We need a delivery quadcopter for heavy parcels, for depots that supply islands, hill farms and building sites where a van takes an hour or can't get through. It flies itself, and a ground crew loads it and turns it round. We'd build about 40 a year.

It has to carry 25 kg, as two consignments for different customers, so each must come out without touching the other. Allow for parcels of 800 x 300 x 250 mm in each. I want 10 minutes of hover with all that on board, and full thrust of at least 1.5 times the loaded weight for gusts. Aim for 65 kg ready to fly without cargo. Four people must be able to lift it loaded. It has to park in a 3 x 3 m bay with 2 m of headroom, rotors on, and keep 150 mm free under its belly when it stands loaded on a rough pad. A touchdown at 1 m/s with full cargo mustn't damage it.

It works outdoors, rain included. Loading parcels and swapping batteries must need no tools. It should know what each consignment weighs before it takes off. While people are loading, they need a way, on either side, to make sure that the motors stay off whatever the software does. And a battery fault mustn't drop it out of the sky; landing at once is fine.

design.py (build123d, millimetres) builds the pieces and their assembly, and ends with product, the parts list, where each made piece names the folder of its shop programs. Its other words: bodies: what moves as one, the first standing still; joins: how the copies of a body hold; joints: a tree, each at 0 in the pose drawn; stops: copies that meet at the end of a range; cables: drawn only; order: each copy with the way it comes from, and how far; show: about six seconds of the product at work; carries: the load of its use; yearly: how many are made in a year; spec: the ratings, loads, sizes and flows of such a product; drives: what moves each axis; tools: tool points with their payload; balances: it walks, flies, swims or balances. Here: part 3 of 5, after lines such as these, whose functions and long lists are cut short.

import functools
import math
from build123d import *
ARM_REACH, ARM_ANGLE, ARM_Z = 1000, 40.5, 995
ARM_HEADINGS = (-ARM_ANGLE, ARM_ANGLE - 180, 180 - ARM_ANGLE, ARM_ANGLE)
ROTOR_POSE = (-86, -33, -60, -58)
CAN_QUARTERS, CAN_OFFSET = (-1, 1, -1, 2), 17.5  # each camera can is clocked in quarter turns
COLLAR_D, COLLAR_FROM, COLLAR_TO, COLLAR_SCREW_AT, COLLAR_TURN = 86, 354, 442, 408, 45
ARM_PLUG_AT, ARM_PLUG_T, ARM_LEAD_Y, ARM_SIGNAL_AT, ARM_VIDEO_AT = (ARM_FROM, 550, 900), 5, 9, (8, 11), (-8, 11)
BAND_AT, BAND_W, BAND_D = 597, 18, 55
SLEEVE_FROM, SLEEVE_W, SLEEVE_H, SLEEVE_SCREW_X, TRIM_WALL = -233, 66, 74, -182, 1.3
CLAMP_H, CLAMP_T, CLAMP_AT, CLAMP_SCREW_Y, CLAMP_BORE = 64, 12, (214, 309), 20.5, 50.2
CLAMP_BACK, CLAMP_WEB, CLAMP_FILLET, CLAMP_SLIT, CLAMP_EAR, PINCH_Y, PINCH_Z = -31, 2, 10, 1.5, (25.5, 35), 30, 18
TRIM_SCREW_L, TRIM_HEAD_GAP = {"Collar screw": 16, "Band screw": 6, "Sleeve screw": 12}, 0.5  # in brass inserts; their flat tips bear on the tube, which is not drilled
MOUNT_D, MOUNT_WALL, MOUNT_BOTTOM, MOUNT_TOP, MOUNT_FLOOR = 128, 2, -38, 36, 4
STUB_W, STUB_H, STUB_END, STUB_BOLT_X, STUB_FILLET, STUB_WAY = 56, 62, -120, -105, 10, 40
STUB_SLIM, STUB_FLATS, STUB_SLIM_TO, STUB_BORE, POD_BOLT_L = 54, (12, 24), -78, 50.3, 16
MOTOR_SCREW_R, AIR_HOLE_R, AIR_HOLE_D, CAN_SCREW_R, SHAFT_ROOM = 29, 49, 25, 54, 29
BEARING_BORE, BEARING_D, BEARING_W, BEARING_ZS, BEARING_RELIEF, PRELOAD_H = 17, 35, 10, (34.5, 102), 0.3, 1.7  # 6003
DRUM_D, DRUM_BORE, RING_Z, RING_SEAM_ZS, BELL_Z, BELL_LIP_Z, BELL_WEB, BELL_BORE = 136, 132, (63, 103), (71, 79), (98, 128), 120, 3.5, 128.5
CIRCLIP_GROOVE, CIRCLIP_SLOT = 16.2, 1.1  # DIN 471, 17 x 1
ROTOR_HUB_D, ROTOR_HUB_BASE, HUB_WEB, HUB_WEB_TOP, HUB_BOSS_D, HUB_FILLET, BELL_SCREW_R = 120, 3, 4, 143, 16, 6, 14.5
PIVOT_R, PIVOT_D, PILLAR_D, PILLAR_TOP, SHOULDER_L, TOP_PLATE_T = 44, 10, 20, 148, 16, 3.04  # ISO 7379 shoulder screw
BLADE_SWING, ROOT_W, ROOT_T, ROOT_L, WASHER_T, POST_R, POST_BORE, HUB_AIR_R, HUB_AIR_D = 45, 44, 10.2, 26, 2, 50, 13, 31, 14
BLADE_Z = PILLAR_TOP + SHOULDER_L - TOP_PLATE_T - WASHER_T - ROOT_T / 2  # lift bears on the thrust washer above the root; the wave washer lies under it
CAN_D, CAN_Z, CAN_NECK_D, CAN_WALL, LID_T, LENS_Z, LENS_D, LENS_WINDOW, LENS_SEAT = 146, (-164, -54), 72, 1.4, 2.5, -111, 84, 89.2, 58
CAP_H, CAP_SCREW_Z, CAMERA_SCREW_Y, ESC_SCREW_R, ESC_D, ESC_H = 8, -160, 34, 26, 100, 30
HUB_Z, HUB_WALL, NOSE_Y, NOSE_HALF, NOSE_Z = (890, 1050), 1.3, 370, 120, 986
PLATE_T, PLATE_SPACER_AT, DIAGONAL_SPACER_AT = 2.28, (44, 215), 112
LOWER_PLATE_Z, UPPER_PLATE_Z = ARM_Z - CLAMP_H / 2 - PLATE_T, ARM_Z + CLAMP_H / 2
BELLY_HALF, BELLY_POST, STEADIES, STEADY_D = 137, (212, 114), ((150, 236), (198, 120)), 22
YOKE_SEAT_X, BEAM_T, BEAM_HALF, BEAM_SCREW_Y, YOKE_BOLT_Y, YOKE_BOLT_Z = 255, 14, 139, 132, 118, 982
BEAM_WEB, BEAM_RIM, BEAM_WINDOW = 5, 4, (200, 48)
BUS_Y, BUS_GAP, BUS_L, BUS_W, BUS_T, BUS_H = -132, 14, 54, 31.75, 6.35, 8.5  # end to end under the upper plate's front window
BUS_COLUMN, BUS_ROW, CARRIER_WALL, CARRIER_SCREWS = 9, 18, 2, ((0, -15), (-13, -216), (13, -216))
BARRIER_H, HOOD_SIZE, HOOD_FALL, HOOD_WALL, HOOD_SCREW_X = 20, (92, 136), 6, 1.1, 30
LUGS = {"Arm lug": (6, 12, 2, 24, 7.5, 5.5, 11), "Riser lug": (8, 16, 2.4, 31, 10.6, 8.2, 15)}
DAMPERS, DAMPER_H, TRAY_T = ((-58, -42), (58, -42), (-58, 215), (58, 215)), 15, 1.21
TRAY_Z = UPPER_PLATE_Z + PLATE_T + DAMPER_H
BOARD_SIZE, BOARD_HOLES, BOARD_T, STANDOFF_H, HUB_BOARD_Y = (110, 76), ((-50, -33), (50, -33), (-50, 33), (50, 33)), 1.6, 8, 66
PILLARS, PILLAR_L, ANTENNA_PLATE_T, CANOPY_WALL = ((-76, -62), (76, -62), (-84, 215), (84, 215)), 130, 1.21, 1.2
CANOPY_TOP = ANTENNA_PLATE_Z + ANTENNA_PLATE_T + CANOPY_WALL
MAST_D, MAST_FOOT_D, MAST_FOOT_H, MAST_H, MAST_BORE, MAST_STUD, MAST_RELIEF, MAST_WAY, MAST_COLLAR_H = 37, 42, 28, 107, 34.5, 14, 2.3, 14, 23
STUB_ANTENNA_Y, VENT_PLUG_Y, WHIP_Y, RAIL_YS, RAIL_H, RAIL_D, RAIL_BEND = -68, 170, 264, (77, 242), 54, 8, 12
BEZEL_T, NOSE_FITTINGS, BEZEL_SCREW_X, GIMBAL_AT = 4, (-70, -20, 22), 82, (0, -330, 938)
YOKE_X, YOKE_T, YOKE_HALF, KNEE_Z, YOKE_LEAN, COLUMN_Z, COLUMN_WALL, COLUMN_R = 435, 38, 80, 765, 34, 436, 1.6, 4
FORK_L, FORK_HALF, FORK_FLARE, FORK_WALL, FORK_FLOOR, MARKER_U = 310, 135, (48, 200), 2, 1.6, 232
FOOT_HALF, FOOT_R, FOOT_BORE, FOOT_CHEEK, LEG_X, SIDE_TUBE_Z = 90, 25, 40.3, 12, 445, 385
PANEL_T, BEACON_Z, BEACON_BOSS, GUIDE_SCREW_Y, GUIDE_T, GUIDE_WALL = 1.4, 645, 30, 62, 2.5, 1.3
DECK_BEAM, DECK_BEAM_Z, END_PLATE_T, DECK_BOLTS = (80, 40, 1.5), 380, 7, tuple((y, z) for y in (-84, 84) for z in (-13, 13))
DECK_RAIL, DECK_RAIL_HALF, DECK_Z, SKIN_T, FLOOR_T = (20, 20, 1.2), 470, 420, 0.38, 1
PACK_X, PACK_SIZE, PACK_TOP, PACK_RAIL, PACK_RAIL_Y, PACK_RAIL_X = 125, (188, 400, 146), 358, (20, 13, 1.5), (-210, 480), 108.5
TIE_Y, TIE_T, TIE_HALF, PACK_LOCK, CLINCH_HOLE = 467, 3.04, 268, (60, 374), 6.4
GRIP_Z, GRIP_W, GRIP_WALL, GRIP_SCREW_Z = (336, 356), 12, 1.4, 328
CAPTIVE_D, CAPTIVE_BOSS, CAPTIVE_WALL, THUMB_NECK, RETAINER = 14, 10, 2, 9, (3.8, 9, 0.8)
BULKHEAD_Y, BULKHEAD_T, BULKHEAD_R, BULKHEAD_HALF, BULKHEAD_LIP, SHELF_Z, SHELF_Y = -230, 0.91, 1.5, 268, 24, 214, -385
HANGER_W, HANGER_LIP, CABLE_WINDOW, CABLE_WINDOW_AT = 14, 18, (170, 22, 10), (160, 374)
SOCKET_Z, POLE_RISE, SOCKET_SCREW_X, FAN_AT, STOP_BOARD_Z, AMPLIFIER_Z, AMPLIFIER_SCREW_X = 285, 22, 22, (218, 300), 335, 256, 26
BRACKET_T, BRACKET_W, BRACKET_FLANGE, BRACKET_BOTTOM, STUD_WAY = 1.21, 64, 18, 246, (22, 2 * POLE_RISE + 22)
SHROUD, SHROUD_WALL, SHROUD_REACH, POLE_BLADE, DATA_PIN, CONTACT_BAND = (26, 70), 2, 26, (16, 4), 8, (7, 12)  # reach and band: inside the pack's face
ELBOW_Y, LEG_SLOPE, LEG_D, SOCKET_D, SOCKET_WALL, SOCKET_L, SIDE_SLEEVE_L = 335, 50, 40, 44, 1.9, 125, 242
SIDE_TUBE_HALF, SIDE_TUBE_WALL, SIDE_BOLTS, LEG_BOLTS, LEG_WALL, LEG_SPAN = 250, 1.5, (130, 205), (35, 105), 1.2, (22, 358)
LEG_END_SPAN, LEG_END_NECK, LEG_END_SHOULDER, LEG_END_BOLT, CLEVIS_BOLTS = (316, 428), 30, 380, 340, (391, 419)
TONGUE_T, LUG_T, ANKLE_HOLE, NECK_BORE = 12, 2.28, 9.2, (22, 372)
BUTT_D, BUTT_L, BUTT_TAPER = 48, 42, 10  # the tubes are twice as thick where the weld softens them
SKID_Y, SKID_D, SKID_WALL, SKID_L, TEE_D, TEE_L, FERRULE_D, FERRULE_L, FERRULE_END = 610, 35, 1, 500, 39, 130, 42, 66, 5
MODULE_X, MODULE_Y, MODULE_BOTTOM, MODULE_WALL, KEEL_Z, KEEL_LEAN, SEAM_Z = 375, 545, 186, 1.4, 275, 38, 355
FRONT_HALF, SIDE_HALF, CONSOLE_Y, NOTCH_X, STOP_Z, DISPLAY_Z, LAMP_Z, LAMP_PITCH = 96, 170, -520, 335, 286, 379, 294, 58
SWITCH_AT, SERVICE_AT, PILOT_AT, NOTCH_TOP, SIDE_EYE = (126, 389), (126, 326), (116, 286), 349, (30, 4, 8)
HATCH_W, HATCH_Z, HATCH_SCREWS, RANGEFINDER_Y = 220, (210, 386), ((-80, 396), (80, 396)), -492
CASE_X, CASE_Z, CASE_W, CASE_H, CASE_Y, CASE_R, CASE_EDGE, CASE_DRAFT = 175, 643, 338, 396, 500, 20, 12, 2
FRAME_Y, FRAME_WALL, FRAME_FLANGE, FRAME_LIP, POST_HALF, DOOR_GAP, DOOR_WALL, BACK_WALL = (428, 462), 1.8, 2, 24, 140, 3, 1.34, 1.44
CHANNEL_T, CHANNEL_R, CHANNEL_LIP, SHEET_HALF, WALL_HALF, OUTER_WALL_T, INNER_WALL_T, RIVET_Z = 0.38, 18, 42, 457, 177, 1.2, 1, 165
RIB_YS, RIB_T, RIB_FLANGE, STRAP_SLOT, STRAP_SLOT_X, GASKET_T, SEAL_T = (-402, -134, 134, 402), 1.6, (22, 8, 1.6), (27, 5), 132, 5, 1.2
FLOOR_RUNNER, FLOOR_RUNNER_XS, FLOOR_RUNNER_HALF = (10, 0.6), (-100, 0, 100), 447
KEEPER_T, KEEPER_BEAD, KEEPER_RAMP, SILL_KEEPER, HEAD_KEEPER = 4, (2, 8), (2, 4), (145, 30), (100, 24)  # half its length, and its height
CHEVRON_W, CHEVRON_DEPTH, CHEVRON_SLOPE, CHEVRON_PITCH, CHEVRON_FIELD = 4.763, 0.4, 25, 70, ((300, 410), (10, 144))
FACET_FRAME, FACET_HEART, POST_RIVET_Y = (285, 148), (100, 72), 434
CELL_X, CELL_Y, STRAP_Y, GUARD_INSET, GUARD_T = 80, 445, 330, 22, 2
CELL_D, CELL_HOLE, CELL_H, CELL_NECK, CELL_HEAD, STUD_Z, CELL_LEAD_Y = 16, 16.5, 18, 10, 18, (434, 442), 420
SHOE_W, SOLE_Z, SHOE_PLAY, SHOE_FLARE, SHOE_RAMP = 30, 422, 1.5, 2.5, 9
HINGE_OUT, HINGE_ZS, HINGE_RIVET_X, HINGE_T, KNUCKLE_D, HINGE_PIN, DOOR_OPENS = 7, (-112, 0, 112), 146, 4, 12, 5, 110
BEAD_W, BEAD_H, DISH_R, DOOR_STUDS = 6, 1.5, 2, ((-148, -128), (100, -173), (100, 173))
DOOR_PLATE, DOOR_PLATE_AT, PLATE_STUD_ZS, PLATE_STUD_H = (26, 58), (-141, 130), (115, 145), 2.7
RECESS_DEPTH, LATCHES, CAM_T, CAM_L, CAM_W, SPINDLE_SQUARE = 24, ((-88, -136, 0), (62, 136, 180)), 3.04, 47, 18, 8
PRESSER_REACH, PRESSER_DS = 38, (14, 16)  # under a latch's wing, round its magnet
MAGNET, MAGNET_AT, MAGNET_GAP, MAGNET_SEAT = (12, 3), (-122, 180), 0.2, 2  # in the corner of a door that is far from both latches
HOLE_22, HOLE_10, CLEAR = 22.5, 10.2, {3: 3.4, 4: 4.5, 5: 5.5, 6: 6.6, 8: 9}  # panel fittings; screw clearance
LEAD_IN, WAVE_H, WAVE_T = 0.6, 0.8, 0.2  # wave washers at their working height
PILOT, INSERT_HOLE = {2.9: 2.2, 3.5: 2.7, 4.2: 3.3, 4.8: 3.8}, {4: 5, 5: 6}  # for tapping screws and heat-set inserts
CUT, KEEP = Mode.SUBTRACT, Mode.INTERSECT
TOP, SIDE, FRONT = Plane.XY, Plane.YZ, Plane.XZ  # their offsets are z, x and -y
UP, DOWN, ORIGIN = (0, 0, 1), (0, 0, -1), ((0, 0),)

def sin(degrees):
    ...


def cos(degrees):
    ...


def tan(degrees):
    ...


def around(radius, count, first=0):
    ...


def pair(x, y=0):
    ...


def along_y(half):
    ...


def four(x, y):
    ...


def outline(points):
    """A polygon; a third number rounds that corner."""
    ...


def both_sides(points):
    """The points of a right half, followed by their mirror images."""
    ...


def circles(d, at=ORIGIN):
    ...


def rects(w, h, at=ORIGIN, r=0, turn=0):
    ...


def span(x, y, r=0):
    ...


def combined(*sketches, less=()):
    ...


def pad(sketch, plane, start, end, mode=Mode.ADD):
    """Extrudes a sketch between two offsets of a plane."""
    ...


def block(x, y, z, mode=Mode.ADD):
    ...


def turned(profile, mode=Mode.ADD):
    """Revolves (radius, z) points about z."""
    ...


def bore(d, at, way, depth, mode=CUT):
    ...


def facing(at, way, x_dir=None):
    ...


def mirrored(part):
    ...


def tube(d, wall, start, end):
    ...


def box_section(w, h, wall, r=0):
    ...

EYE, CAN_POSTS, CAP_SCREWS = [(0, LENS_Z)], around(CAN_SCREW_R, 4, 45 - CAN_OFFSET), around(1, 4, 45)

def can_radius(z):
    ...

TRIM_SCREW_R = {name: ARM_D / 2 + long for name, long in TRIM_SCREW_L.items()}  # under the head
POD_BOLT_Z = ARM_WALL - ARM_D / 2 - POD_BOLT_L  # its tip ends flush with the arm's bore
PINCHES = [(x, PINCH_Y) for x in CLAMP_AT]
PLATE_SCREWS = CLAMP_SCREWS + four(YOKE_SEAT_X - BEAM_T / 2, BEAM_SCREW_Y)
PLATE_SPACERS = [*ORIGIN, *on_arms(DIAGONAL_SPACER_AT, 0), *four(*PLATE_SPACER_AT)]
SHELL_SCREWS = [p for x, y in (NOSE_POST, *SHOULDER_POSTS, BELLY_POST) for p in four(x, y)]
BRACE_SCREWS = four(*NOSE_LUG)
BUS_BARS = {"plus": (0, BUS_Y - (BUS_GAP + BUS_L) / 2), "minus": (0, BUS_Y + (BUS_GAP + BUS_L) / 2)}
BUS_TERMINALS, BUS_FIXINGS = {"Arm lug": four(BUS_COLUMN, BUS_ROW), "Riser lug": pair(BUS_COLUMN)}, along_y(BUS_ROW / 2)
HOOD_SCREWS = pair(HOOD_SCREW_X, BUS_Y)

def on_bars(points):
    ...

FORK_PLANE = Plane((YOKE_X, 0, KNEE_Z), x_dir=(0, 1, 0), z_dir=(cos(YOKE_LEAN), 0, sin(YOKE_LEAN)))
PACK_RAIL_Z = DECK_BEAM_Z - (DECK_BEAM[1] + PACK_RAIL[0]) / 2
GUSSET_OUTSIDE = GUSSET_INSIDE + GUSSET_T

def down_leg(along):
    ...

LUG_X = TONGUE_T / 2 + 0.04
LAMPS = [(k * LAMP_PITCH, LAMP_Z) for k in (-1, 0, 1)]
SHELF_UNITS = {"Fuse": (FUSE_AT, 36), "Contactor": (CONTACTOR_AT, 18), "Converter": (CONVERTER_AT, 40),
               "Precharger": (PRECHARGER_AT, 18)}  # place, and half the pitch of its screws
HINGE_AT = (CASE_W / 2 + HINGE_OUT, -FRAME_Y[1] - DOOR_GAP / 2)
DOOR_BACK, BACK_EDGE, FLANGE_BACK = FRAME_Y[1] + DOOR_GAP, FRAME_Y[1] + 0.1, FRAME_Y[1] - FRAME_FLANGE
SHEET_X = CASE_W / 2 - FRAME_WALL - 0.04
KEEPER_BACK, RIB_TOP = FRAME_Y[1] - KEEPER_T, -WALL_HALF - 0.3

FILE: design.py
CELL_Z, CELL_LOCK_Z, FLOOR_RUNNER_Z = DECK_Z - DECK_RAIL[1] + DECK_RAIL[2], sum(STUD_Z) / 2, RIB_TOP + FLOOR_RUNNER[0] / 2 + 0.04


def case_outline(inset=0):
    return rects(CASE_W - 2 * inset, CASE_H - 2 * inset, r=max(CASE_R - inset, 4))


@functools.cache
def case_frame():
    """The ring at each end of a case: a sill, two posts and a head."""
    land = CASE_W / 2 - FRAME_WALL - CHANNEL_T
    with BuildPart() as part:
        pad(combined(case_outline(), less=[case_outline(FRAME_WALL)]), FRONT, *FRAME_Y)
        pad(rects(CASE_W / 2 - land, 2 * POST_HALF, pair((CASE_W / 2 + land) / 2)), FRONT, *FRAME_Y)  # lands for the walls
        pad(combined(case_outline(), less=[case_outline(FRAME_LIP)]), FRONT, FLANGE_BACK, FRAME_Y[1])
        pad(circles(4.1, [(-CELL_Y, z) for z in (-RIVET_Z, RIVET_Z)]), SIDE, -CASE_W, CASE_W, CUT)
    return part.part


def frame_piece(x, z):
    add(case_frame())
    block(x, (-CASE_Y, 0), z, KEEP)


def keeper(side, half, high):
    """Where a cam bears, the flange is thicker, has a ramp that draws the door onto its gasket, and a bead along its lip."""
    wall, lip, (thick, deep) = side * (CASE_H / 2 - 1), side * (CASE_H / 2 - high), KEEPER_BEAD
    front, back, bead, (fall, run) = -FRAME_Y[1], -KEEPER_BACK, lip + side * thick, KEEPER_RAMP
    pad(outline([(back, wall), (back, lip + side * run), (back - fall, lip), (front - deep, lip), (front - deep, bead), (front, bead), (front, wall)]), SIDE, -half, half)


def shoe_slot(flare=0):
    """Its roof alone rests on the stud; the rest is clear all round."""
    neck, head, ledge = CELL_NECK / 2 + SHOE_PLAY + flare, CELL_HEAD / 2 + SHOE_PLAY + flare, STUD_Z[0] - SHOE_PLAY - flare
    half = [(neck, SOLE_Z - 1), (neck, ledge), (head, ledge), (head, STUD_Z[1] + flare)]
    return outline([(x, z - CASE_Z) for x, z in both_sides(half)])


def shod_sill(slot_to, *mouths):
    """Its shoes slide on the deck, and their T-slots' flared mouths lift them onto the load cells' studs."""
    frame_piece((-CASE_W, CASE_W), (-CASE_H, -POST_HALF))
    for x, _ in pair(CELL_X):
        sole, slot = SOLE_Z - CASE_Z, Pos(x, 0) * shoe_slot()
        pad(outline([(-FRAME_Y[0], 1 - CASE_H / 2), (-FRAME_Y[1], 1 - CASE_H / 2), (-FRAME_Y[1], sole, 3), (-FRAME_Y[0], sole, 3)]), SIDE, x - SHOE_W / 2, x + SHOE_W / 2)
        pad(slot, FRONT, FRAME_Y[0], slot_to, CUT)
        for y, way in mouths:
            loft([FRONT.offset(y) * Pos(x, 0) * shoe_slot(SHOE_FLARE), FRONT.offset(y + way * SHOE_RAMP) * slot], ruled=True, mode=CUT)


def make_rear_sill():
    with BuildPart() as part:
        shod_sill(FRAME_Y[1], (FRAME_Y[0], 1), (FRAME_Y[1], -1))
    return part.part


def make_front_sill():
    """Its slots end at the studs, and the locking screws tie it to them."""
    with BuildPart() as part:
        shod_sill(CELL_Y + CELL_HEAD / 2, (FRAME_Y[0], 1))
        keeper(-1, *SILL_KEEPER)
        pad(circles(CLEAR[4], pair(CELL_X, CELL_LOCK_Z - CASE_Z)), FRONT, CELL_Y, FRAME_Y[1], CUT)
    return part.part


def make_frame_head():
    with BuildPart() as part:
        frame_piece((-CASE_W, CASE_W), (POST_HALF, CASE_H))
        keeper(1, *HEAD_KEEPER)
    return part.part


def make_frame_post():
    with BuildPart() as part:
        frame_piece((0, CASE_W), (-POST_HALF, POST_HALF))
    return part.part


def make_hinge_post():
    x, y = HINGE_AT
    open_side, strap = DOOR_OPENS - 90, HINGE_T - HINGE_OUT

    def opened(along, across):
        return (x + along * cos(open_side) - across * sin(open_side), y + along * sin(open_side) + across * cos(open_side))

    stop = outline([opened(3, strap), opened(16, strap), opened(16, 0), (CASE_W / 2 - 1, y + 24), (CASE_W / 2 - 1, -FRAME_Y[1])])
    with BuildPart() as part:
        add(make_frame_post())
        pad(circles(4.1, POST_RIVETS), SIDE, 0, CASE_W, CUT)
        for z in HINGE_ZS:
            pad(combined(stop, circles(KNUCKLE_D, [HINGE_AT])), TOP, z - 20, z + 20)
            pad(circles(KNUCKLE_D + 1.4, [HINGE_AT]), TOP, z - 11.2, z + 11.2, CUT)
            pad(circles(HINGE_PIN, [HINGE_AT]), TOP, z - 20, z + 20, CUT)
    return part.part


def case_end(inset, back):
    """The body of a door or a back, from the offset back out to the rounded face."""
    with BuildPart() as part:
        extrude(FRONT.offset(back) * case_outline(inset + (back - DOOR_BACK) * tan(CASE_DRAFT)), amount=CASE_Y - inset - back, taper=CASE_DRAFT)
        fillet(part.faces().sort_by(Axis.Y)[0].edges(), CASE_EDGE - inset)
    return part.part


def relief(plan, face, rise, slope, inset):
    """A bead, or a dish if it falls, with sloping sides; plan gives its outline at an inset."""
    shrink = math.copysign(inset * math.tan(math.atan2(abs(rise), slope) / 2), rise)
    with BuildPart() as form:
        loft([FRONT.offset(face - inset) * plan(shrink), FRONT.offset(face - inset + rise) * plan(shrink + slope)], ruled=True)
        if rise < 0:
            fillet(form.faces().sort_by(Axis.Y)[-1].edges(), DISH_R + inset)
    add(form.part, mode=Mode.ADD if rise > 0 else CUT)

def field(w, h, at=(0, 0), r=0, turn=0):
    return lambda inset: rects(w - 2 * inset, h - 2 * inset, [at], r and r - inset, turn)


def back_body(inset, back):
    with BuildPart() as part:
        add(case_end(inset, back))
        relief(field(264, 322, r=24), CASE_Y, -12, 8, inset)
    return part.part


GUARD_X, GUARD_Z = CASE_W / 2 - GUARD_INSET, CASE_H / 2 - GUARD_INSET
BACK_HOLES = ((4.1, CASE_Y, four(GUARD_X, GUARD_Z)),)  # size, face, places
DOOR_HOLES = (*BACK_HOLES, (4.1, CASE_Y, [(HINGE_RIVET_X, z) for z in HINGE_ZS]), (12.4, CASE_Y - RECESS_DEPTH, [latch[:2] for latch in LATCHES]))


def formed_end(body, back, holes, wall):
    with BuildPart() as part:
        add(body(0, back))
        add(body(wall, back), mode=CUT)
        for d, face, places in holes:
            pad(circles(d, places), FRONT, face - 2 * wall, face, CUT)
    return part.part


def make_case_back():
    """Drawn like a door, and turned round."""
    return formed_end(back_body, BACK_EDGE, BACK_HOLES, BACK_WALL)


def door_recess(inset):
    x, z, slant = 132 - inset, 161 - inset, 0.45 * inset
    return outline([(-x, -z, 14 - inset), (x, -z, 18 - inset), (x, z, 18 - inset), (18 + slant, z, 14 - inset), (-x, -10 - slant, 14 - inset)])


def door_label(inset):
    r = 8 - inset
    return outline([(-124 + inset, 108 + inset, r), (-62 - 0.46 * inset, 108 + inset, r), (-18 - 2.16 * inset, 160 - inset, r), (-124 + inset, 160 - inset, r)])


def door_body(inset, back):
    floor = CASE_Y - RECESS_DEPTH
    with BuildPart() as part:
        add(case_end(inset, back))
        relief(door_recess, CASE_Y, -RECESS_DEPTH, 9, inset)
        relief(door_label, CASE_Y, -6, 3, inset)
        for x in range(-108, 109, 24):
            low, high = -106 if x < -50 else -140, min(1.14 * x + 104, 112 if 30 < x < 90 else 140)
            relief(field(BEAD_W, high - low, (x, (low + high) / 2)), floor, BEAD_H, BEAD_H, inset)
        relief(field(196, BEAD_W, (-46, 66), turn=48.7), floor, BEAD_H, BEAD_H, inset)
        relief(field(64, BEAD_W, (-84, -113)), floor, BEAD_H, BEAD_H, inset)  # round the lower latch
        relief(field(BEAD_W, 30, (-52, -131)), floor, BEAD_H, BEAD_H, inset)
        relief(field(*DOOR_PLATE, DOOR_PLATE_AT, 5), CASE_Y, BEAD_H, BEAD_H, inset)
        for z in PLATE_STUD_ZS:
            relief(lambda more: circles(15 - 2 * more, [(DOOR_PLATE_AT[0], z)]), CASE_Y, PLATE_STUD_H, PLATE_STUD_H, inset)
        for stud in DOOR_STUDS:
            relief(lambda more: circles(14 - 2 * more, [stud]), CASE_Y, 2, 2, inset)
    return part.part


@functools.cache
def make_door_left():
    return formed_end(door_body, DOOR_BACK, DOOR_HOLES, DOOR_WALL)


def make_door_right():
    return mirrored(make_door_left())


def make_door_gasket():
    """Soft foam, 15 kPa at a quarter: the door's edge squeezes it to the door gap with some 30 N in all."""
    with BuildPart() as part:
        pad(combined(case_outline(0.1), less=[case_outline(8)]), FRONT, FRAME_Y[1], FRAME_Y[1] + GASKET_T)
    return part.part


MAGNET_POST_L = CASE_Y - DOOR_WALL - FRAME_Y[1] - 2 * MAGNET[1] - MAGNET_GAP


def make_magnet_post():
    """Bonded inside a door's rim. Its magnet and the frame's pull with 18 N, and hold the free upper corner on the gasket."""
    seat, top = MAGNET[0] / 2 + 0.05, MAGNET_POST_L
    with BuildPart() as part:
        turned([(0, 0), (4.5, 0), (4.5, top - 4), (seat + 1, top - 1), (seat + 1, top + MAGNET_SEAT), (seat, top + MAGNET_SEAT), (seat, top), (0, top)])
        pad(rects(24, 9, r=9), TOP, 0, 1.5)
        pad(circles(6), TOP, 0, top, CUT)
    return part.part


def make_hinge_strap():
    """About the hinge's axis."""
    x, y = HINGE_AT
    side, face, back, rivet = CASE_W / 2 - x, -CASE_Y - y, -DOOR_BACK - y, HINGE_RIVET_X - x
    leaning = side - (back - face) * tan(CASE_DRAFT)
    with BuildPart() as part:
        pad(outline([(side, back), (leaning, face, CASE_EDGE), (rivet, face), (rivet, face - HINGE_T), (side + HINGE_T, face - HINGE_T, CASE_EDGE + HINGE_T),
                     (side + HINGE_T, back)]), TOP, -11, 11)
        pad(circles(22, [(rivet, 0)]), FRONT, -face, HINGE_T - face)
        pad(circles(KNUCKLE_D), TOP, -11, 11)
        pad(circles(HINGE_PIN + 0.5), TOP, -11, 11, CUT)
        pad(circles(4.1, [(rivet, 0)]), FRONT, -face, HINGE_T - face, CUT)
    return part.part


def make_corner_guard():
    with BuildPart() as part:
        add(case_end(-GUARD_T, CASE_Y - 26))
        add(case_end(-0.04, CASE_Y - 30), mode=CUT)
        pad(rects(60, 60, [(CASE_W / 2 - 5, CASE_H / 2 - 5)], 13), FRONT, CASE_Y - 30, CASE_Y + GUARD_T, KEEP)
        pad(circles(4.1, [(GUARD_X, GUARD_Z)]), FRONT, CASE_Y - 1, CASE_Y + GUARD_T, CUT)
    return part.part


CAM_Z = KEEPER_BACK - CASE_Y + RECESS_DEPTH  # the cam's face, from the floor of the door's recess


def make_latch_housing():
    """Behind the door's skin, whose outside is z = 0. Two pins stop the cam."""
    pins = [(-CAM_W / 2 - 4, -16), (16, CAM_W / 2 + 4)]
    with BuildPart() as part:
        pad(circles(22), TOP, CAM_Z + 0.1, -DOOR_WALL)
        with BuildSketch() as arms:
            for pin in pins:
                SlotCenterPoint((pin[0] / 2, pin[1] / 2), pin, 10)
        pad(arms.sketch, TOP, CAM_Z + 0.5, CAM_Z + 6)
        pad(circles(8, pins), TOP, CAM_Z - CAM_T, CAM_Z + 1)
        pad(circles(12.4), TOP, CAM_Z, 0, CUT)
    return part.part


def make_latch_seal():
    """Foam, squeezed between the door and the wing's shoulder."""
    with BuildPart() as part:
        tube(25, 3.1, 0, SEAL_T)
    return part.part


def make_latch_wing():
    """Its shoulder is z = 0; it points to -y when locked. Then its presser bears on the door's rim straight over the cam: the two clamp door and keeper
    between them, and neither the spindle's play nor the wave washer carries the gasket's push."""
    top, neck, presser = RECESS_DEPTH + 2, CAM_Z - WAVE_H, [(0, -PRESSER_REACH)]
    with BuildPart() as part:
        pad(circles(24), TOP, 0, top)
        pad(outline(both_sides([(17, -52, 6), (17, 14, 6)])), TOP, top, top + 7)
        pad(combined(circles(20, [(0, -34)]), less=[circles(15, [(0, -34)])]), TOP, top + 5.5, top + 7, CUT)
        loft([TOP.offset(z) * circles(d, presser) for z, d in zip((RECESS_DEPTH - WAVE_H, top), PRESSER_DS)], ruled=True)
        pad(circles(MAGNET[0] + 0.1, presser), TOP, RECESS_DEPTH - WAVE_H, RECESS_DEPTH - WAVE_H + MAGNET_GAP + MAGNET[1], CUT)  # for the detent's magnet
        pad(circles(12), TOP, neck, 0)
        pad(rects(SPINDLE_SQUARE, SPINDLE_SQUARE), TOP, neck - CAM_T + 0.1, neck)
        pad(circles(PILOT[4.8]), TOP, neck - CAM_T, neck + 12, CUT)
    return part.part


def make_latch_cam():
    with BuildPart() as part:
        pad(combined(rects(CAM_W, CAM_L + CAM_W / 2, [(0, (CAM_W / 2 - CAM_L) / 2)], CAM_W), less=[rects(SPINDLE_SQUARE + 0.2, SPINDLE_SQUARE + 0.2)]), TOP, 0, CAM_T)
    return part.part


def channel_section(x, z, t, lip, inner):
    return outline([(x, z - lip), (x, z, inner + t), (-x, z, inner + t), (-x, z - lip), (t - x, z - lip), (t - x, z - t, inner), (x - t, z - t, inner), (x - t, z - lip)])


SHEET_Z = CASE_H / 2 - FRAME_WALL - 0.04
RIVETS, POST_RIVETS = four(CELL_Y, RIVET_Z), [(-POST_RIVET_Y, z) for z in HINGE_ZS]
RIVET_GRIPS = {**{name: CASE_W / 2 - SHEET_X + CHANNEL_T + t for name, t in (("Outer rivet", OUTER_WALL_T), ("Post rivet", OUTER_WALL_T), ("Inner rivet", INNER_WALL_T))},
               "Door rivet": GUARD_T + DOOR_WALL, "Back rivet": GUARD_T + BACK_WALL, "Strap rivet": HINGE_T + DOOR_WALL}


def make_case_channel():
    """Roof, and floor when turned over."""
    with BuildPart() as part:
        pad(channel_section(SHEET_X, SHEET_Z, CHANNEL_T, CHANNEL_LIP, CHANNEL_R), FRONT, -SHEET_HALF, SHEET_HALF)
        pad(circles(4.1, RIVETS[2:]), SIDE, -CASE_W, CASE_W, CUT)
    return part.part


def make_floor_rib():
    """Bonded into the floor and its rounded corners, it carries the cargo to the walls; 25 mm straps pass through its slots."""
    x, low, r = SHEET_X - CHANNEL_T - 0.04, CHANNEL_T + 0.04 - SHEET_Z, CHANNEL_R - 0.04
    (wide, narrow, flange), d = RIB_FLANGE, FLOOR_RUNNER[0]
    web, hollow = (outline(both_sides([(x - inset, low + inset, r - inset), (x - inset, RIB_TOP)])) for inset in (0, flange))
    saddles = rects(d + 3, d / 2, [(at, RIB_TOP + d / 4 - flange) for at in FLOOR_RUNNER_XS])
    with BuildPart() as part:
        pad(combined(combined(web, less=[hollow]), span((flange - x, x - flange), (RIB_TOP - flange, RIB_TOP)), saddles), FRONT, -wide / 2, wide / 2)
        pad(combined(web, less=[rects(*STRAP_SLOT, pair(STRAP_SLOT_X, (low + RIB_TOP) / 2), 5)]), FRONT, -RIB_T / 2, RIB_T / 2)
        pad(outline(both_sides([(x / 3, -wide / 2), (x + 1, -narrow / 2), (x + 1, narrow / 2), (x / 3, wide / 2)])), TOP, low, 0, KEEP)  # widest where it bends most
        pad(circles(d + 0.1, [(at, FLOOR_RUNNER_Z) for at in FLOOR_RUNNER_XS]), FRONT, -wide / 2, wide / 2, CUT)
    return part.part


def make_floor_runner():
    """Parcels slide on three of them, half a millimetre over the sill's lip; the mitred ends lead them on."""
    with BuildPart() as part:
        pad(combined(circles(FLOOR_RUNNER[0]), less=[circles(FLOOR_RUNNER[0] - 2 * FLOOR_RUNNER[1])]), FRONT, -SHEET_HALF, SHEET_HALF)
        for s in (1, -1):
            split(bisect_by=Plane((0, s * FLOOR_RUNNER_HALF, 0), z_dir=(0, s, 1)), keep=Keep.BOTTOM)
    return part.part


def chevrons():
    """Start and end of each groove, in a quarter of the wall: chevrons at its end, and the edges of the facets in its middle."""
    (near, far), (low, high), slope, (x, y) = *CHEVRON_FIELD, tan(CHEVRON_SLOPE), FACET_FRAME
    spans = [(tip, max(near, tip + low / slope), min(far, tip + high / slope)) for tip in range(far - 60, near - 290, -CHEVRON_PITCH)]
    return [((a, (a - tip) * slope), (b, (b - tip) * slope)) for tip, a, b in spans] + [((8, y), (x - 8, y)), ((x, y - 8), (x, 8)), (FACET_HEART, (x - 10, y - 8))]


def case_wall(t):
    pad(combined(rects(2 * SHEET_HALF, 2 * WALL_HALF), less=[circles(4.1, RIVETS)]), TOP, -t, 0)


def make_outer_wall():
    with BuildPart() as part:
        case_wall(OUTER_WALL_T)
        pad(circles(4.1, POST_RIVETS), TOP, -OUTER_WALL_T, 0, CUT)
        with BuildSketch() as grooves:
            for sx, sy in four(1, 1):
                for (x0, y0), (x1, y1) in chevrons():
                    SlotCenterPoint((sx * (x0 + x1) / 2, sy * (y0 + y1) / 2), (sx * x1, sy * y1), CHEVRON_W)
        pad(grooves.sketch, TOP, -CHEVRON_DEPTH, 0, CUT)
    return part.part


def make_inner_wall():
    with BuildPart() as part:
        case_wall(INNER_WALL_T)
    return part.part


def make_edge_strap():
    with BuildPart() as part:
        pad(channel_section(SHEET_X + 3, SHEET_Z + 3, 2.95, CHANNEL_LIP + 3, CHANNEL_R + CHANNEL_T + 0.05), FRONT, -13, 13)
        split(bisect_by=SIDE.offset(SHEET_X - CHANNEL_LIP), keep=Keep.TOP)
    return part.part


# ---------------------------------------------------------------- bought parts

HEADS = {"ISO4762": {4: (7, 4), 5: (8.5, 5), 6: (10, 6), 8: (13, 8)}, "ISO7380": {3: (5.7, 1.65), 4: (7.6, 2.2), 5: (9.5, 2.75), 6: (10.5, 3.3), 8: (14, 4.4)},
         "TAPPING": {2.9: (5.5, 2.4), 3.5: (6.6, 2.9), 4.2: (8, 3.5), 4.8: (9.1, 4), 5.5: (10.4, 4.6)}}
SCREWS = {"Bell screw": ("ISO4762", 5, 12), "Motor screw": ("ISO4762", 6, 12), "Can screw": ("ISO4762", 4, 80), "Controller screw": ("ISO7380", 4, 8),
          "Cap screw": ("TAPPING", 2.9, 9.5), "Camera screw": ("TAPPING", 2.9, 9.5), "Pod bolt": ("ISO4762", 5, POD_BOLT_L), "Pinch screw": ("ISO4762", 5, 30),
          **{name: ("ISO7380", 4, long) for name, long in TRIM_SCREW_L.items()}, "Arm bolt": ("ISO4762", 5, 12), "Plate screw": ("ISO7380", 6, 12),
          "Spacer screw": ("ISO7380", 4, 8), "Shell screw": ("TAPPING", 3.5, 13), "Carrier screw": ("TAPPING", 3.5, 9.5), "Bus screw": ("TAPPING", 3.5, 13),
          "Terminal screw": ("ISO7380", 6, 8), "Riser screw": ("ISO7380", 8, 10), "Hood screw": ("TAPPING", 3.5, 9.5), "Brace screw": ("TAPPING", 3.5, 13),
          "Yoke bolt": ("ISO4762", 8, 20), "Damper screw": ("ISO7380", 4, 5), "Pillar screw": ("ISO7380", 4, 10),
          "Board screw": ("ISO7380", 3, 5), "Rail screw": ("ISO7380", 4, 10), "Radome screw": ("TAPPING", 2.9, 9.5), "Bezel screw": ("TAPPING", 3.5, 16),
          "Sensor screw": ("ISO7380", 4, 8), "Deck bolt": ("ISO4762", 6, 20), "Panel screw": ("TAPPING", 4.2, 9.5), "Tube screw": ("ISO7380", 5, 55),
          "Leg bolt": ("ISO7380", 5, 55), "Clevis bolt": ("ISO7380", 5, 25), "Cell screw": ("ISO4762", 5, 8), "Module screw": ("TAPPING", 3.5, 9.5),
          "Bulkhead screw": ("TAPPING", 4.2, 9.5), "Unit screw": ("ISO7380", 4, 8), "Latch screw": ("TAPPING", 4.8, 13), "Socket screw": ("ISO7380", 4, 8),
          "Hanger screw": ("TAPPING", 4.2, 9.5), "Shelf screw": ("TAPPING", 2.9, 9.5), "Fan screw": ("TAPPING", 5.5, 9.5),
          "Handle screw": ("TAPPING", 4.2, 9.5), "Locking screw": ("ISO4762", 4, 16), "Grip screw": ("ISO4762", 5, 12), "Amplifier screw": ("ISO7380", 4, 8)}


def hexagon(across_flats):
    return outline(around(across_flats / 2 / cos(30), 6))


@functools.cache
def screw(standard, d, length):
    head, high = HEADS[standard][d]
    r, tip = head / 2, 0.8 * d if standard == "TAPPING" else 0.1 * d
    crown = [(r, high - 0.1 * d), (r - 0.1 * d, high)] if standard == "ISO4762" else [(r, 0.2 * high), (0.8 * r, 0.7 * high), (0.5 * r, high)]
    with BuildPart() as part:
        turned([(0, -length), (max(d / 2 - tip, 0.1 * d), -length), (d / 2, tip - length), (d / 2, 0), (r, 0), *crown, (0, high)])
        drive = combined(rects(0.8 * d, 0.2 * d), rects(0.2 * d, 0.8 * d)) if standard == "TAPPING" else hexagon(0.8 * d if standard == "ISO4762" else 0.62 * d)
        pad(drive, TOP, 0.4 * high, high, CUT)
    return part.part


def make_screw(name):
    return screw(*SCREWS[name])


def make_nut(d, across_flats, high):
    with BuildPart() as part:
        pad(combined(hexagon(across_flats), less=[circles(d)]), TOP, 0, high)
    return part.part


def make_lock_nut():
    with BuildPart() as part:
        add(make_nut(5, 8, 4.7))
        tube(7.4, 1.2, 4.7, 6.2)
    return part.part


def make_ring(bore_d, d, high):
    with BuildPart() as part:
        tube(d, (d - bore_d) / 2, 0, high)
    return part.part


def make_wave_washer(bore_d, d, high=WAVE_H, t=WAVE_T):
    rise = (high - t) / 2
    rims = [Edge.make_spline([(r * cos(a), r * sin(a), rise + rise * cos(3 * a)) for a in range(0, 360, 10)], periodic=True) for r in (bore_d / 2, d / 2)]
    with BuildPart() as part:
        extrude(Face.make_surface_from_curves(*rims), amount=t, dir=UP)
    return part.part


def make_round(*profile):
    with BuildPart() as part:
        turned(profile)
    return part.part


def make_shoulder_screw():
    with BuildPart() as part:
        turned([(0, -13), (3.4, -13), (4, -12.4), (4, 0), (PIVOT_D / 2, 0), (PIVOT_D / 2, SHOULDER_L), (8, SHOULDER_L), (8, SHOULDER_L + 6.4), (7.4, SHOULDER_L + 7), (0, SHOULDER_L + 7)])
        pad(hexagon(5), TOP, SHOULDER_L + 2.8, SHOULDER_L + 7, CUT)
    return part.part


def make_circlip():
    with BuildPart() as part:
        pad(combined(circles(CIRCLIP_GROOVE + 3.7, [(0, 0.45)]), rects(10, 5, [(0, -9)], 1.5),
                     less=[circles(CIRCLIP_GROOVE), rects(3.3, 14, [(0, -7)]), circles(1.7, pair(3.35, -9.7))]), TOP, 0, 1)
    return part.part


def make_spring_pin(d, length, wall=0.5):
    """ISO 13337, the light series, which nylon knuckles bear."""
    inside, tip = d / 2 - wall, d / 2 - wall / 2
    with BuildPart() as part:
        turned([(inside, 0), (tip, 0), (d / 2, -1), (d / 2, 1 - length), (tip, -length), (inside, -length)])
        block((-0.3, 0.3), (-d, 0), (-length, 0), CUT)
    return part.part


def make_thumb_screw():
    """Captive: only its tip is threaded."""
    return make_round((0, -16), (2.1, -16), (2.5, -15.6), (2.5, -THUMB_NECK), (1.9, -THUMB_NECK), (1.9, 0), (6, 0), (6, 5), (9, 5), (9, 9), (0, 9))


def make_insert(d, length):
    return make_round((d / 2, -length), (INSERT_HOLE[d] / 2, -length), (INSERT_HOLE[d] / 2, 0), (d / 2, 0))


def make_rivet(grip):
    return make_round((0, -grip - 2.4), (2, -grip - 1.7), (3.5, -grip), (2, -grip), (2, 0), (3.5, 0), (2, 1.7), (0, 2.4))


def make_beam_rivet():
    grip = GUSSET_OUTSIDE - DECK_BEAM[1] / 2 + DECK_BEAM[2]
    return make_round((0, -grip - 4.8), (2.6, -grip - 4.8), (3.5, -grip - 2), (3.2, -grip), (2.4, -grip), (2.4, 0), (5, 0), (5, 0.7), (3.2, 1.6), (1.5, 2), (0, 2))


def make_magnet():
    with BuildPart() as part:
        pad(circles(MAGNET[0]), TOP, 0, MAGNET[1])
        chamfer(part.edges().filter_by(GeomType.CIRCLE), 0.2)
    return part.part


def make_lug(name):
    """Its palm lies on z = 0, and its lead leaves along +x."""
    screw_d, wide, thick, reach, d, inside, barrel = LUGS[name]
    axis = [(0, d / 2)]
    with BuildPart() as part:
        pad(combined(circles(wide), span((0, wide / 2), (-wide / 2, wide / 2)), less=[circles(screw_d + 0.4)]), TOP, 0, thick)
        loft([SIDE.offset(wide / 2) * rects(wide, thick, [(0, thick / 2)], 0.2 * thick), SIDE.offset(reach - barrel) * rects(d, d, axis, d / 2 - 0.02)])
        pad(combined(circles(d, axis), less=[circles(inside, axis)]), SIDE, reach - barrel, reach)
    return part.part


def make_spacer(d, outside, length):
    with BuildPart() as part:
        pad(combined(hexagon(outside), less=[circles(d)]), TOP, 0, length)
    return part.part


def make_damper():
    with BuildPart() as part:
        turned([(0, 4.5), (2, 4.5), (2, 0), (7.5, 0), (7.5, 1.5), (6.5, DAMPER_H / 2), (7.5, DAMPER_H - 1.5), (7.5, DAMPER_H), (2, DAMPER_H), (2, DAMPER_H - 4.5), (0, DAMPER_H - 4.5)])
    return part.part


# Panel fittings: thread, length behind the panel, and the head's profile
FITTINGS = {"Nose camera": (22, 30, ((21, 0), (21, 20), (18, 22), (18, 28), (13, 28), (12, 25), (0, 28))),
            "Nose sensor": (10, 16, ((12, 0), (12, 10), (10, 12), (0, 13))),
            "Fill lamp": (10, 16, ((9, 0), (9, 3), (0, 5))),
            "Blue lamp": (22, 30, ((21, 0), (21, 9), (17, 15), (9, 19), (0, 20))),
            "White lamp": (22, 30, ((20, 0), (20, 16), (17, 20), (0, 21))),
            "Start button": (22, 30, ((17, 0), (17, 9), (13, 10), (13, 7), (11, 7), (11, 13), (0, 14))),
            "Lamp button": (22, 30, ((17, 0), (17, 4), (13, 5), (13, 12), (9, 15), (0, 16))),
            "Mode switch": (22, 30, ((17, 0), (17, 4), (12, 5), (11, 16), (0, 16))),
            "Service socket": (22, 26, ((22, 0), (22, 5), (19, 7), (16, 7), (16, 2), (5, 2), (5, 6), (0, 6))),
            "Pilot lamp": (10, 16, ((9, 0), (9, 3), (6, 3), (4, 6), (0, 7))),
            "Beacon": (22, 20, ((34, 0), (34, 7), (31, 7), (30, 4), (22, 8), (0, 10))),
            "Marker lamp": (22, 16, ((32, 0), (32, 10), (29, 10), (28, 6), (22, 10), (0, 13))),
            "Stop button": (22, 44, ((15, 0), (15, 11), (9, 11), (9, 19), (0, 19))),
            "Whip antenna": (10, 12, ((8, 0), (8, 8), (6, 10), (6, 62), (12, 64), (12, 96), (6, 102), (6, 182), (2.8, 186), (2, 510), (3.5, 512), (3.5, 518), (0, 519))),
            "Stub antenna": (10, 12, ((7, 0), (7, 4), (5, 6), (5, 24), (0, 26))),
            "Vent plug": (10, 12, ((9, 0), (9, 15), (7, 17), (0, 17)))}


def make_fitting(name):
    d, behind, head = FITTINGS[name]
    with BuildPart() as part:
        turned([(0, -behind), (d / 2, -behind), (d / 2, 0), *head])
        if name == "Fill lamp":
            pad(rects(36, 16, r=16), TOP, 0, 4)
    return part.part


def make_stop_head():
    return make_round((0, 24), (9.1, 24), (9.1, 16), (12, 16), (12, 22), (30, 22), (30, 29), (20, 37), (0, 40))


def make_unit(size, screws=(), r=4):
    """A housed unit that stands on z = 0, with M4 holes in its underside."""
    with BuildPart() as part:
        pad(rects(*size[:2], r=r), TOP, 0, size[2])
        if screws:
            pad(circles(4, screws), TOP, 0, 8, CUT)
    return part.part


def make_finned_unit(size, screws=()):
    w, long, high = size
    with BuildPart() as part:
        add(make_unit((w, long, high - 6), screws))
        pad(rects(2, long - 12, [(x - w / 2 + 8, 0) for x in range(0, w - 14, 7)]), TOP, high - 6, high)
    return part.part


def make_fuse():
    with BuildPart() as part:
        add(make_unit((28, 96, 20), along_y(SHELF_UNITS["Fuse"][1])))
        pad(rects(16, 30), TOP, 20, 29)
        pad(circles(8, along_y(28)), TOP, 20, 34)
    return part.part


def make_contactor():
    with BuildPart() as part:
        pad(circles(54), TOP, 0, 50)
        pad(circles(8, pair(14)), TOP, 50, 62)
        pad(rects(2, 40), TOP, 50, 64)
        pad(circles(4, along_y(SHELF_UNITS["Contactor"][1])), TOP, 0, 8, CUT)
    return part.part


def make_fan():
    with BuildPart() as part:
        pad(combined(rects(60, 60, r=4), less=[circles(57), circles(4.3, four(25, 25))]), TOP, 0, 25)
        pad(circles(31), TOP, 0, 23)
        pad(combined(rects(58, 3), rects(3, 58)), TOP, 0, 3)
        with BuildSketch() as blades:
            with PolarLocations(21, 7):
                Rectangle(13, 7, rotation=25)
        pad(blades.sketch, TOP, 8, 18)
        pad(combined(rects(58, 2), rects(2, 58), combined(circles(45), less=[circles(42)])), TOP, 23, 25)  # finger guard
    return part.part


def make_grommet(hole, bore_d, d, flange, panel):
    """Its tapered lip is pushed through the hole."""
    return make_round((bore_d / 2, flange), (d / 2, flange, 0.4 * flange), (d / 2, 0), (hole / 2, 0), (hole / 2, -panel), (hole / 2 + 0.8, -panel),
                      (hole / 2 - 0.5, -panel - flange), (bore_d / 2, -panel - flange))


def make_edge_trim():
    w, h, r = CABLE_WINDOW
    with BuildPart() as part:
        pad(box_section(w + 4, h + 4, 2.8, r + 2), TOP, -BULKHEAD_T - 0.8, 0.8)
        pad(box_section(w + 6, h + 6, 3, r + 3), TOP, -BULKHEAD_T, 0, CUT)
    return part.part


SOCKET_Y = BULKHEAD_Y + BRACKET_T


def shroud(grow=0):
    return rects(SHROUD[0] + 2 * grow, SHROUD[1] + 2 * grow, r=SHROUD[0] + 2 * grow)


def contacts(grow=0):
    return combined(rects(*[size + 2 * grow for size in POLE_BLADE], along_y(POLE_RISE)), circles(DATA_PIN + 2 * grow))


def make_pack_socket():
    """The dead half: two blades and a data pin stand inside a shroud, which floats 1.5 mm each way in its flange."""
    face = -PACK_SIZE[1] / 2 - SOCKET_Y
    with BuildPart() as part:
        add(make_unit((2 * SOCKET_SCREW_X + 12, 20, 9), pair(SOCKET_SCREW_X), 8))
        pad(shroud(), TOP, 0, face + SHROUD_REACH)
        pad(shroud(-SHROUD_WALL), TOP, face - 1, face + SHROUD_REACH, CUT)
        pad(contacts(), TOP, face - 1, face + SHROUD_REACH - 3)
        pad(combined(circles(12, along_y(POLE_RISE)), circles(DATA_PIN)), TOP, -10 - BRACKET_T, 0)  # terminals
    return part.part


RUNNER_Z = PACK_RAIL_Z - PACK_RAIL[0] / 2 + PACK_RAIL[2]


def make_pack():
    """The live half: its contacts lie deep in slots that no finger enters, and a funnelled groove catches the socket's shroud 3 mm off centre.
    Its runners, at the top, end half a millimetre from the stop; off the craft it stands on them and on two feet."""
    (w, long, high), tip, floor = PACK_SIZE, -PACK_RAIL_Y[0] - 0.5, SHROUD_REACH + 1
    face = Plane((0, -long / 2, SOCKET_Z), x_dir=(1, 0, 0), z_dir=(0, 1, 0))
    with BuildPart() as groove:
        pad(shroud(0.4), face, 0, floor)
        loft([face * shroud(3), face.offset(4) * shroud(0.4)], ruled=True)
        pad(shroud(-SHROUD_WALL - 0.4), face, 0, floor, CUT)
    with BuildPart() as part:
        pad(rects(w, high, [(0, PACK_TOP - high / 2)], 6), FRONT, -long / 2, long / 2)
        pad(rects(16, 15, pair(PACK_RAIL_X - PACK_RAIL[2] - 8.5, RUNNER_Z + 7.5)), FRONT, -long / 2, tip)
        pad(rects(16, 15, pair(w / 2 - 14, PACK_TOP - high + 12)), FRONT, long / 2, tip)
        chamfer(part.edges().group_by(Axis.Y)[0], 1.5)
        add(groove.part, mode=CUT)
        pad(contacts(0.3), face, 0, floor, CUT)
        pad(combined(contacts(0.3), less=[contacts()]), face, *CONTACT_BAND)  # sprung contact bands
        pad(circles(5, pair(PACK_LOCK[0], GRIP_SCREW_Z)), FRONT, -long / 2, 10 - long / 2, CUT)
    return part.part


def make_load_cell():
    """It senses between its body and its stud, which alone touches the case."""
    r, neck, head, (under, top) = CELL_D / 2, CELL_NECK / 2, CELL_HEAD / 2, (z - CELL_Z for z in STUD_Z)
    with BuildPart() as part:
        turned([(0, 8), (2.5, 8), (2.5, 0), (r, 0), (r, CELL_H), (neck, CELL_H), (neck, under), (head, under), (head, top - 1), (head - 1, top), (0, top)])
        bore(4, (0, -head, CELL_LOCK_Z - CELL_Z), (0, 1, 0), 10)
    return part.part


def make_gimbal():
    """It hangs from z = 0."""
    with BuildPart() as part:
        pad(rects(60, 34, r=4), TOP, -12, 0)
        pad(circles(34, [(-4, -26)]), SIDE, -60, 60)
        for x in (-46, -20, 14, 40):
            pad(circles(38, [(-4, -26)]), SIDE, x, x + 7)
        with Locations((0, -2, -48)):
            Sphere(27)
        pad(circles(26, [(0, -54)]), FRONT, 10, 30)
        pad(circles(4, pair(22)), TOP, -8, 0, CUT)
    return part.part


# ---------------------------------------------------------------- where the copies stand

def each(frames, places):
    return [frame * place for frame in frames for place in places]


def ups(points, z):
    return [Pos(x, y, z) for x, y in points]


def downs(points, z):
    return [Pos(x, y, z) * Rot(180, 0, 0) for x, y in points]


def forward(points, y):
    return [Pos(x, y, z) * Rot(90, 0, 0) for x, z in points]


def backward(points, y):
    return [Pos(x, y, z) * Rot(-90, 0, 0) for x, z in points]


def outward(points, x):
    return [facing((x, y, z), (1, 0, 0), (0, 1, 0)) for y, z in points]


def inward(points, x):
    return [facing((x, y, z), (-1, 0, 0), (0, -1, 0)) for y, z in points]


def sunken(places, depth):
    return [place * Pos(0, 0, -depth) for place in places]


def behind(places, wall):
    """On the far side of a wall, facing away from it."""
    return [place * Pos(0, 0, -wall) * Rot(180, 0, 0) for place in places]


HERE, ROUND, OVER = [Pos(0, 0, 0)], [Rot(0, 0, 180)], [Rot(0, 180, 0)]
SIDES = HERE + ROUND
ARMS = [Pos(0, 0, ARM_Z) * Rot(0, 0, heading) for heading in ARM_HEADINGS]
PODS = each(ARMS, [Pos(ARM_REACH, 0, 0)])
CANS = [pod * Rot(0, 0, CAN_OFFSET + 90 * quarters) for pod, quarters in zip(PODS, CAN_QUARTERS)]
ROTORS = [Pos(pod.position) * Rot(0, 0, pose) for pod, pose in zip(PODS, ROTOR_POSE)]
ROOTS = [Rot(0, 0, 90 * k) * Pos(PIVOT_R, 0, BLADE_Z) for k in range(4)]
PIVOTS = around(PIVOT_R, 4)
CASES = [Pos(s * CASE_X, 0, CASE_Z) for s in (1, -1)]
# Elbows: the +x side front and rear, then the -x side
ELBOWS = [Pos(sx * LEG_X, sy * ELBOW_Y, SIDE_TUBE_Z) * Rot(0, 0, 90 - 90 * sy) for sx in (1, -1) for sy in (-1, 1)]
LEGS = each(ELBOWS, [facing((0, 0, 0), (0, cos(LEG_SLOPE), -sin(LEG_SLOPE)), (0, -sin(LEG_SLOPE), -cos(LEG_SLOPE)))])
SKIDS = each(ELBOWS, [Pos(0, SKID_Y - ELBOW_Y, FERRULE_D / 2 - SIDE_TUBE_Z)])
LEG_SIGNS = [(sx, sy) for sx in (1, -1) for sy in (-1, 1)]
LEG_BOLT_AT = {SOCKET_D: [*[(y, SIDE_TUBE_Z) for y in SIDE_BOLTS], down_leg(LEG_BOLTS[1]), down_leg(LEG_END_BOLT)], BUTT_D: [down_leg(LEG_BOLTS[0])]}  # by what they clamp


def across_legs(points, width):
    return [facing((sx * (LEG_X + width / 2), sy * y, z), (sx, 0, 0), (0, 1, 0)) for sx, sy in LEG_SIGNS for y, z in points]


CLEVIS_PLACES = across_legs([down_leg(along) for along in CLEVIS_BOLTS], 2 * (LUG_X + LUG_T))
LATCH_PLACES = [Pos(s * (CASE_X + x), RECESS_DEPTH - CASE_Y, CASE_Z + z) * Rot(90, 0, turn) for s in (1, -1) for x, z, turn in LATCHES]
MAGNETS = [(s * (CASE_X + MAGNET_AT[0]), CASE_Z + MAGNET_AT[1]) for s in (1, -1)]
HINGES = [Pos(s * (CASE_X + HINGE_AT[0]), HINGE_AT[1], CASE_Z + z) * Rot(0, 90 - 90 * s, 0) for s in (1, -1) for z in HINGE_ZS]
CORNERS = [Pos(GUARD_X * sx, 0, GUARD_Z * sz) * Rot(0, turn, 0) for sx, sz, turn in ((1, 1, 0), (1, -1, 90), (-1, -1, 180), (-1, 1, 270))]
CASE_ENDS, GUARD_RIVETS = each(CASES, SIDES), ("Door rivet", "Back rivet")
TURNED_CASES = [case * side for case, side in zip(CASES, SIDES)]  # +x is the outer side of each
HINGE_SIDES = [case * turn for case, turn in zip(CASES, HERE + OVER)]  # and -y its front
TRAY_TOP, NOSE_FACE = TRAY_Z + TRAY_T, -NOSE_Y - BEZEL_T
BULKHEAD_FRONT, UNDER_DECK = BULKHEAD_Y - BULKHEAD_T, DECK_Z - DECK_RAIL[1] / 2
BUS_Z = LOWER_PLATE_Z + PLATE_T + BUS_H
BUS_TOP = BUS_Z + BUS_T
HUB_BOARD, STOP_BOARD = Pos(0, HUB_BOARD_Y, TRAY_TOP + STANDOFF_H), forward([(0, STOP_BOARD_Z)], BULKHEAD_FRONT - STANDOFF_H)[0]
DISC_Z = CANOPY_TOP + MAST_H

# Panel fittings: their places, and the thickness of what each is fixed in
FITTED = {"Nose camera": (forward([(NOSE_FITTINGS[0], NOSE_Z)], NOSE_FACE), BEZEL_T + HUB_WALL),
          "Nose sensor": (forward([(NOSE_FITTINGS[1], NOSE_Z)], NOSE_FACE), BEZEL_T + HUB_WALL),
          "Fill lamp": (forward([(NOSE_FITTINGS[2], NOSE_Z)], NOSE_FACE), BEZEL_T + HUB_WALL),
          "Blue lamp": (forward(LAMPS[:1], CONSOLE_Y), 2),
          "White lamp": (forward(LAMPS[1:2], CONSOLE_Y), 2),
          "Start button": (forward(LAMPS[2:], CONSOLE_Y), 2),
          "Lamp button": (forward([SWITCH_AT], -MODULE_Y), MODULE_WALL),
          "Mode switch": (forward(pair(*SWITCH_AT)[:1], -MODULE_Y), MODULE_WALL),
          "Service socket": (forward(pair(*SERVICE_AT)[::-1], -MODULE_Y), MODULE_WALL),
          "Pilot lamp": (forward(pair(*PILOT_AT)[::-1], -MODULE_Y), MODULE_WALL),
          "Beacon": (each(SIDES, outward([(0, BEACON_Z)], YOKE_X + PANEL_T + BEACON_BOSS)), 2),
          "Marker lamp": (each(SIDES, [Location(FORK_PLANE) * Pos(0, MARKER_U, 0)]), FORK_FLOOR),
          "Stop button": (each(SIDES, outward([(0, STOP_Z)], NOTCH_X)), 2),
          "Whip antenna": (ups([(0, WHIP_Y)], CANOPY_TOP), CANOPY_WALL + ANTENNA_PLATE_T),
          "Stub antenna": (ups([(0, STUB_ANTENNA_Y)], CANOPY_TOP), CANOPY_WALL + ANTENNA_PLATE_T),
          "Vent plug": (ups([(0, VENT_PLUG_Y)], CANOPY_TOP), CANOPY_WALL + ANTENNA_PLATE_T)}
NUT_OF = {name: "Panel nut" if FITTINGS[name][0] == 22 else "Small panel nut" for name in FITTED}

PLACES = {
    **dict.fromkeys(("Pod mount", "Motor base", "Wire guard", "Stator", "Arm sleeve"), PODS),
    **dict.fromkeys(("Motor shaft", "Bell", "Cooling ring", "Impeller", "Magnet ring", "Rotor hub"), ROTORS),
    **dict.fromkeys(("Pod can", "Can lid", "Lens bezel", "Pod cap"), CANS),
    "Bearing outer ring": each(PODS, [Pos(0, 0, z) for z in BEARING_ZS]),
    "Bearing inner ring": each(ROTORS, [Pos(0, 0, z) for z in BEARING_ZS]),
    "Bearing spring": each(PODS, [Pos(0, 0, BEARING_ZS[1] - PRELOAD_H)]),
    "Circlip": each(ROTORS, [Pos(0, 0, BEARING_ZS[0] - 1.05)]),
    "Bell screw": each(ROTORS, ups(around(BELL_SCREW_R, 4, 45), BELL_Z[1] + ROTOR_HUB_BASE)),
    "Top plate": each(ROTORS, [Pos(0, 0, PILLAR_TOP + SHOULDER_L - TOP_PLATE_T)]),
    "Pivot screw": each(ROTORS, ups(PIVOTS, PILLAR_TOP)),
    "Thrust washer": each(ROTORS, ups(PIVOTS, BLADE_Z + ROOT_T / 2)),
    "Blade spring washer": each(ROTORS, ups(PIVOTS, PILLAR_TOP - 0.02)),
    "Blade clockwise": each(ROTORS[0::2], ROOTS),
    "Blade anticlockwise": each(ROTORS[1::2], ROOTS),
    "Motor screw": each(PODS, downs(around(MOTOR_SCREW_R, 4, 45), MOUNT_TOP - MOUNT_FLOOR)),
    "Can screw": each(PODS, downs(around(CAN_SCREW_R, 4, 45), MOUNT_BOTTOM - LID_T)),
    "Can spacer": each(PODS, ups(around(CAN_SCREW_R, 4, 45), 0)),
    "Speed controller": each(PODS, [Pos(0, 0, MOUNT_BOTTOM)]),
    "Controller screw": each(PODS, downs(around(ESC_SCREW_R, 4), MOUNT_BOTTOM - LID_T)),
    "Cap screw": each(CANS, [facing((0, 0, CAP_SCREW_Z), (x, y, 0)) * Pos(0, 0, can_radius(CAP_SCREW_Z)) for x, y in CAP_SCREWS]),
    "Pod camera": each(CANS, outward([(0, LENS_Z)], LENS_SEAT)),
    "Camera screw": each(CANS, outward(pair(CAMERA_SCREW_Y, LENS_Z), LENS_SEAT + 3)),
    "Pod bolt": each(PODS, downs([(STUB_BOLT_X, 0)], POD_BOLT_Z)),
    "Sleeve screw": each(PODS, downs([(SLEEVE_SCREW_X, 0)], -TRIM_SCREW_R["Sleeve screw"])),
    **dict.fromkeys(("Arm tube", "Arm clamp"), ARMS),
    "Arm plug": each(ARMS, [outward(ORIGIN, x)[0] for x in ARM_PLUG_AT]),
    "Arm collar": each(ARMS, outward(ORIGIN, COLLAR_FROM)),
    "Collar screw": each(ARMS, [facing((COLLAR_SCREW_AT, y, z), (0, y, z), (1, 0, 0)) for y, z in around(TRIM_SCREW_R["Collar screw"], 4, COLLAR_TURN)]),
    "Arm band": each(ARMS, [Pos(BAND_AT, 0, 0)]),
    "Band screw": each(ARMS, [Pos(BAND_AT, 0, TRIM_SCREW_R["Band screw"])]),
    "Pinch screw": each(ARMS, ups(PINCHES, PINCH_Z)),
    "Arm bolt": each(ARMS, [Pos(CLAMP_AT[0], 0, CLAMP_H / 2 + PLATE_T)]),

    "Lower plate": ups(ORIGIN, LOWER_PLATE_Z),
    "Upper plate": ups(ORIGIN, UPPER_PLATE_Z),
    "Plate screw": downs(PLATE_SCREWS, LOWER_PLATE_Z) + ups(PLATE_SCREWS, UPPER_PLATE_Z + PLATE_T),
    "Plate spacer": ups(PLATE_SPACERS, LOWER_PLATE_Z + PLATE_T),
    "Spacer screw": downs(PLATE_SPACERS, LOWER_PLATE_Z) + ups(PLATE_SPACERS, UPPER_PLATE_Z + PLATE_T),
    "Side beam": each(SIDES, inward([(0, ARM_Z)], YOKE_SEAT_X)),
    "Yoke bolt": each(SIDES, inward(pair(YOKE_BOLT_Y, YOKE_BOLT_Z), YOKE_SEAT_X - BEAM_WEB)),
    "Bus carrier": ups(ORIGIN, LOWER_PLATE_Z + PLATE_T),
    "Carrier screw": downs(CARRIER_SCREWS, LOWER_PLATE_Z),
    "Bus bar": ups(BUS_BARS.values(), BUS_Z),
    "Bus screw": ups(on_bars(BUS_FIXINGS), BUS_TOP),
    **{lug: [Pos(x, y, BUS_TOP) * Rot(0, 0, 180 * (x < 0)) for x, y in on_bars(points)] for lug, points in BUS_TERMINALS.items()},
    **{name: ups(on_bars(BUS_TERMINALS[lug]), BUS_TOP + LUGS[lug][2]) for name, lug in (("Terminal screw", "Arm lug"), ("Riser screw", "Riser lug"))},
    "Bus hood": ups([(0, BUS_Y)], BUS_TOP + BARRIER_H),
    "Hood screw": ups(HOOD_SCREWS, BUS_TOP + BARRIER_H + HOOD_WALL),
    **dict.fromkeys(("Nose", "Nose bezel", "Canopy", "Front shell left", "Front shell right", "Rear shell left", "Rear shell right", "Console", "Bulkhead"), HERE),
    "Tail": ROUND,
    **dict.fromkeys(("Shoulder left", "Shoulder right", "Hub belly", "Hub ledge", "Flank left", "Flank right", "Yoke column", "Yoke foot", "Yoke panel", "Case guide", "Side panel"), SIDES),
    "Case steady": ups([p for steady in STEADIES for p in four(*steady)], HUB_Z[0]),
    "Shell screw": ups(SHELL_SCREWS, LOWER_PLATE_Z + PLATE_T),
    "Brace screw": ups(BRACE_SCREWS, UPPER_PLATE_Z + PLATE_T),
    "Bezel screw": forward([(BEZEL_SCREW_X, NOSE_Z - 12)], NOSE_FACE),
    "Gimbal camera": [Pos(GIMBAL_AT)],
    "Sensor screw": ups(pair(22, GIMBAL_AT[1]), GIMBAL_AT[2] + 2) + ups(pair(40, RANGEFINDER_Y), MODULE_BOTTOM + 2) + backward(pair(60, DISPLAY_Z), CONSOLE_Y + 2),
    "Damper": ups(DAMPERS, TRAY_Z - DAMPER_H),
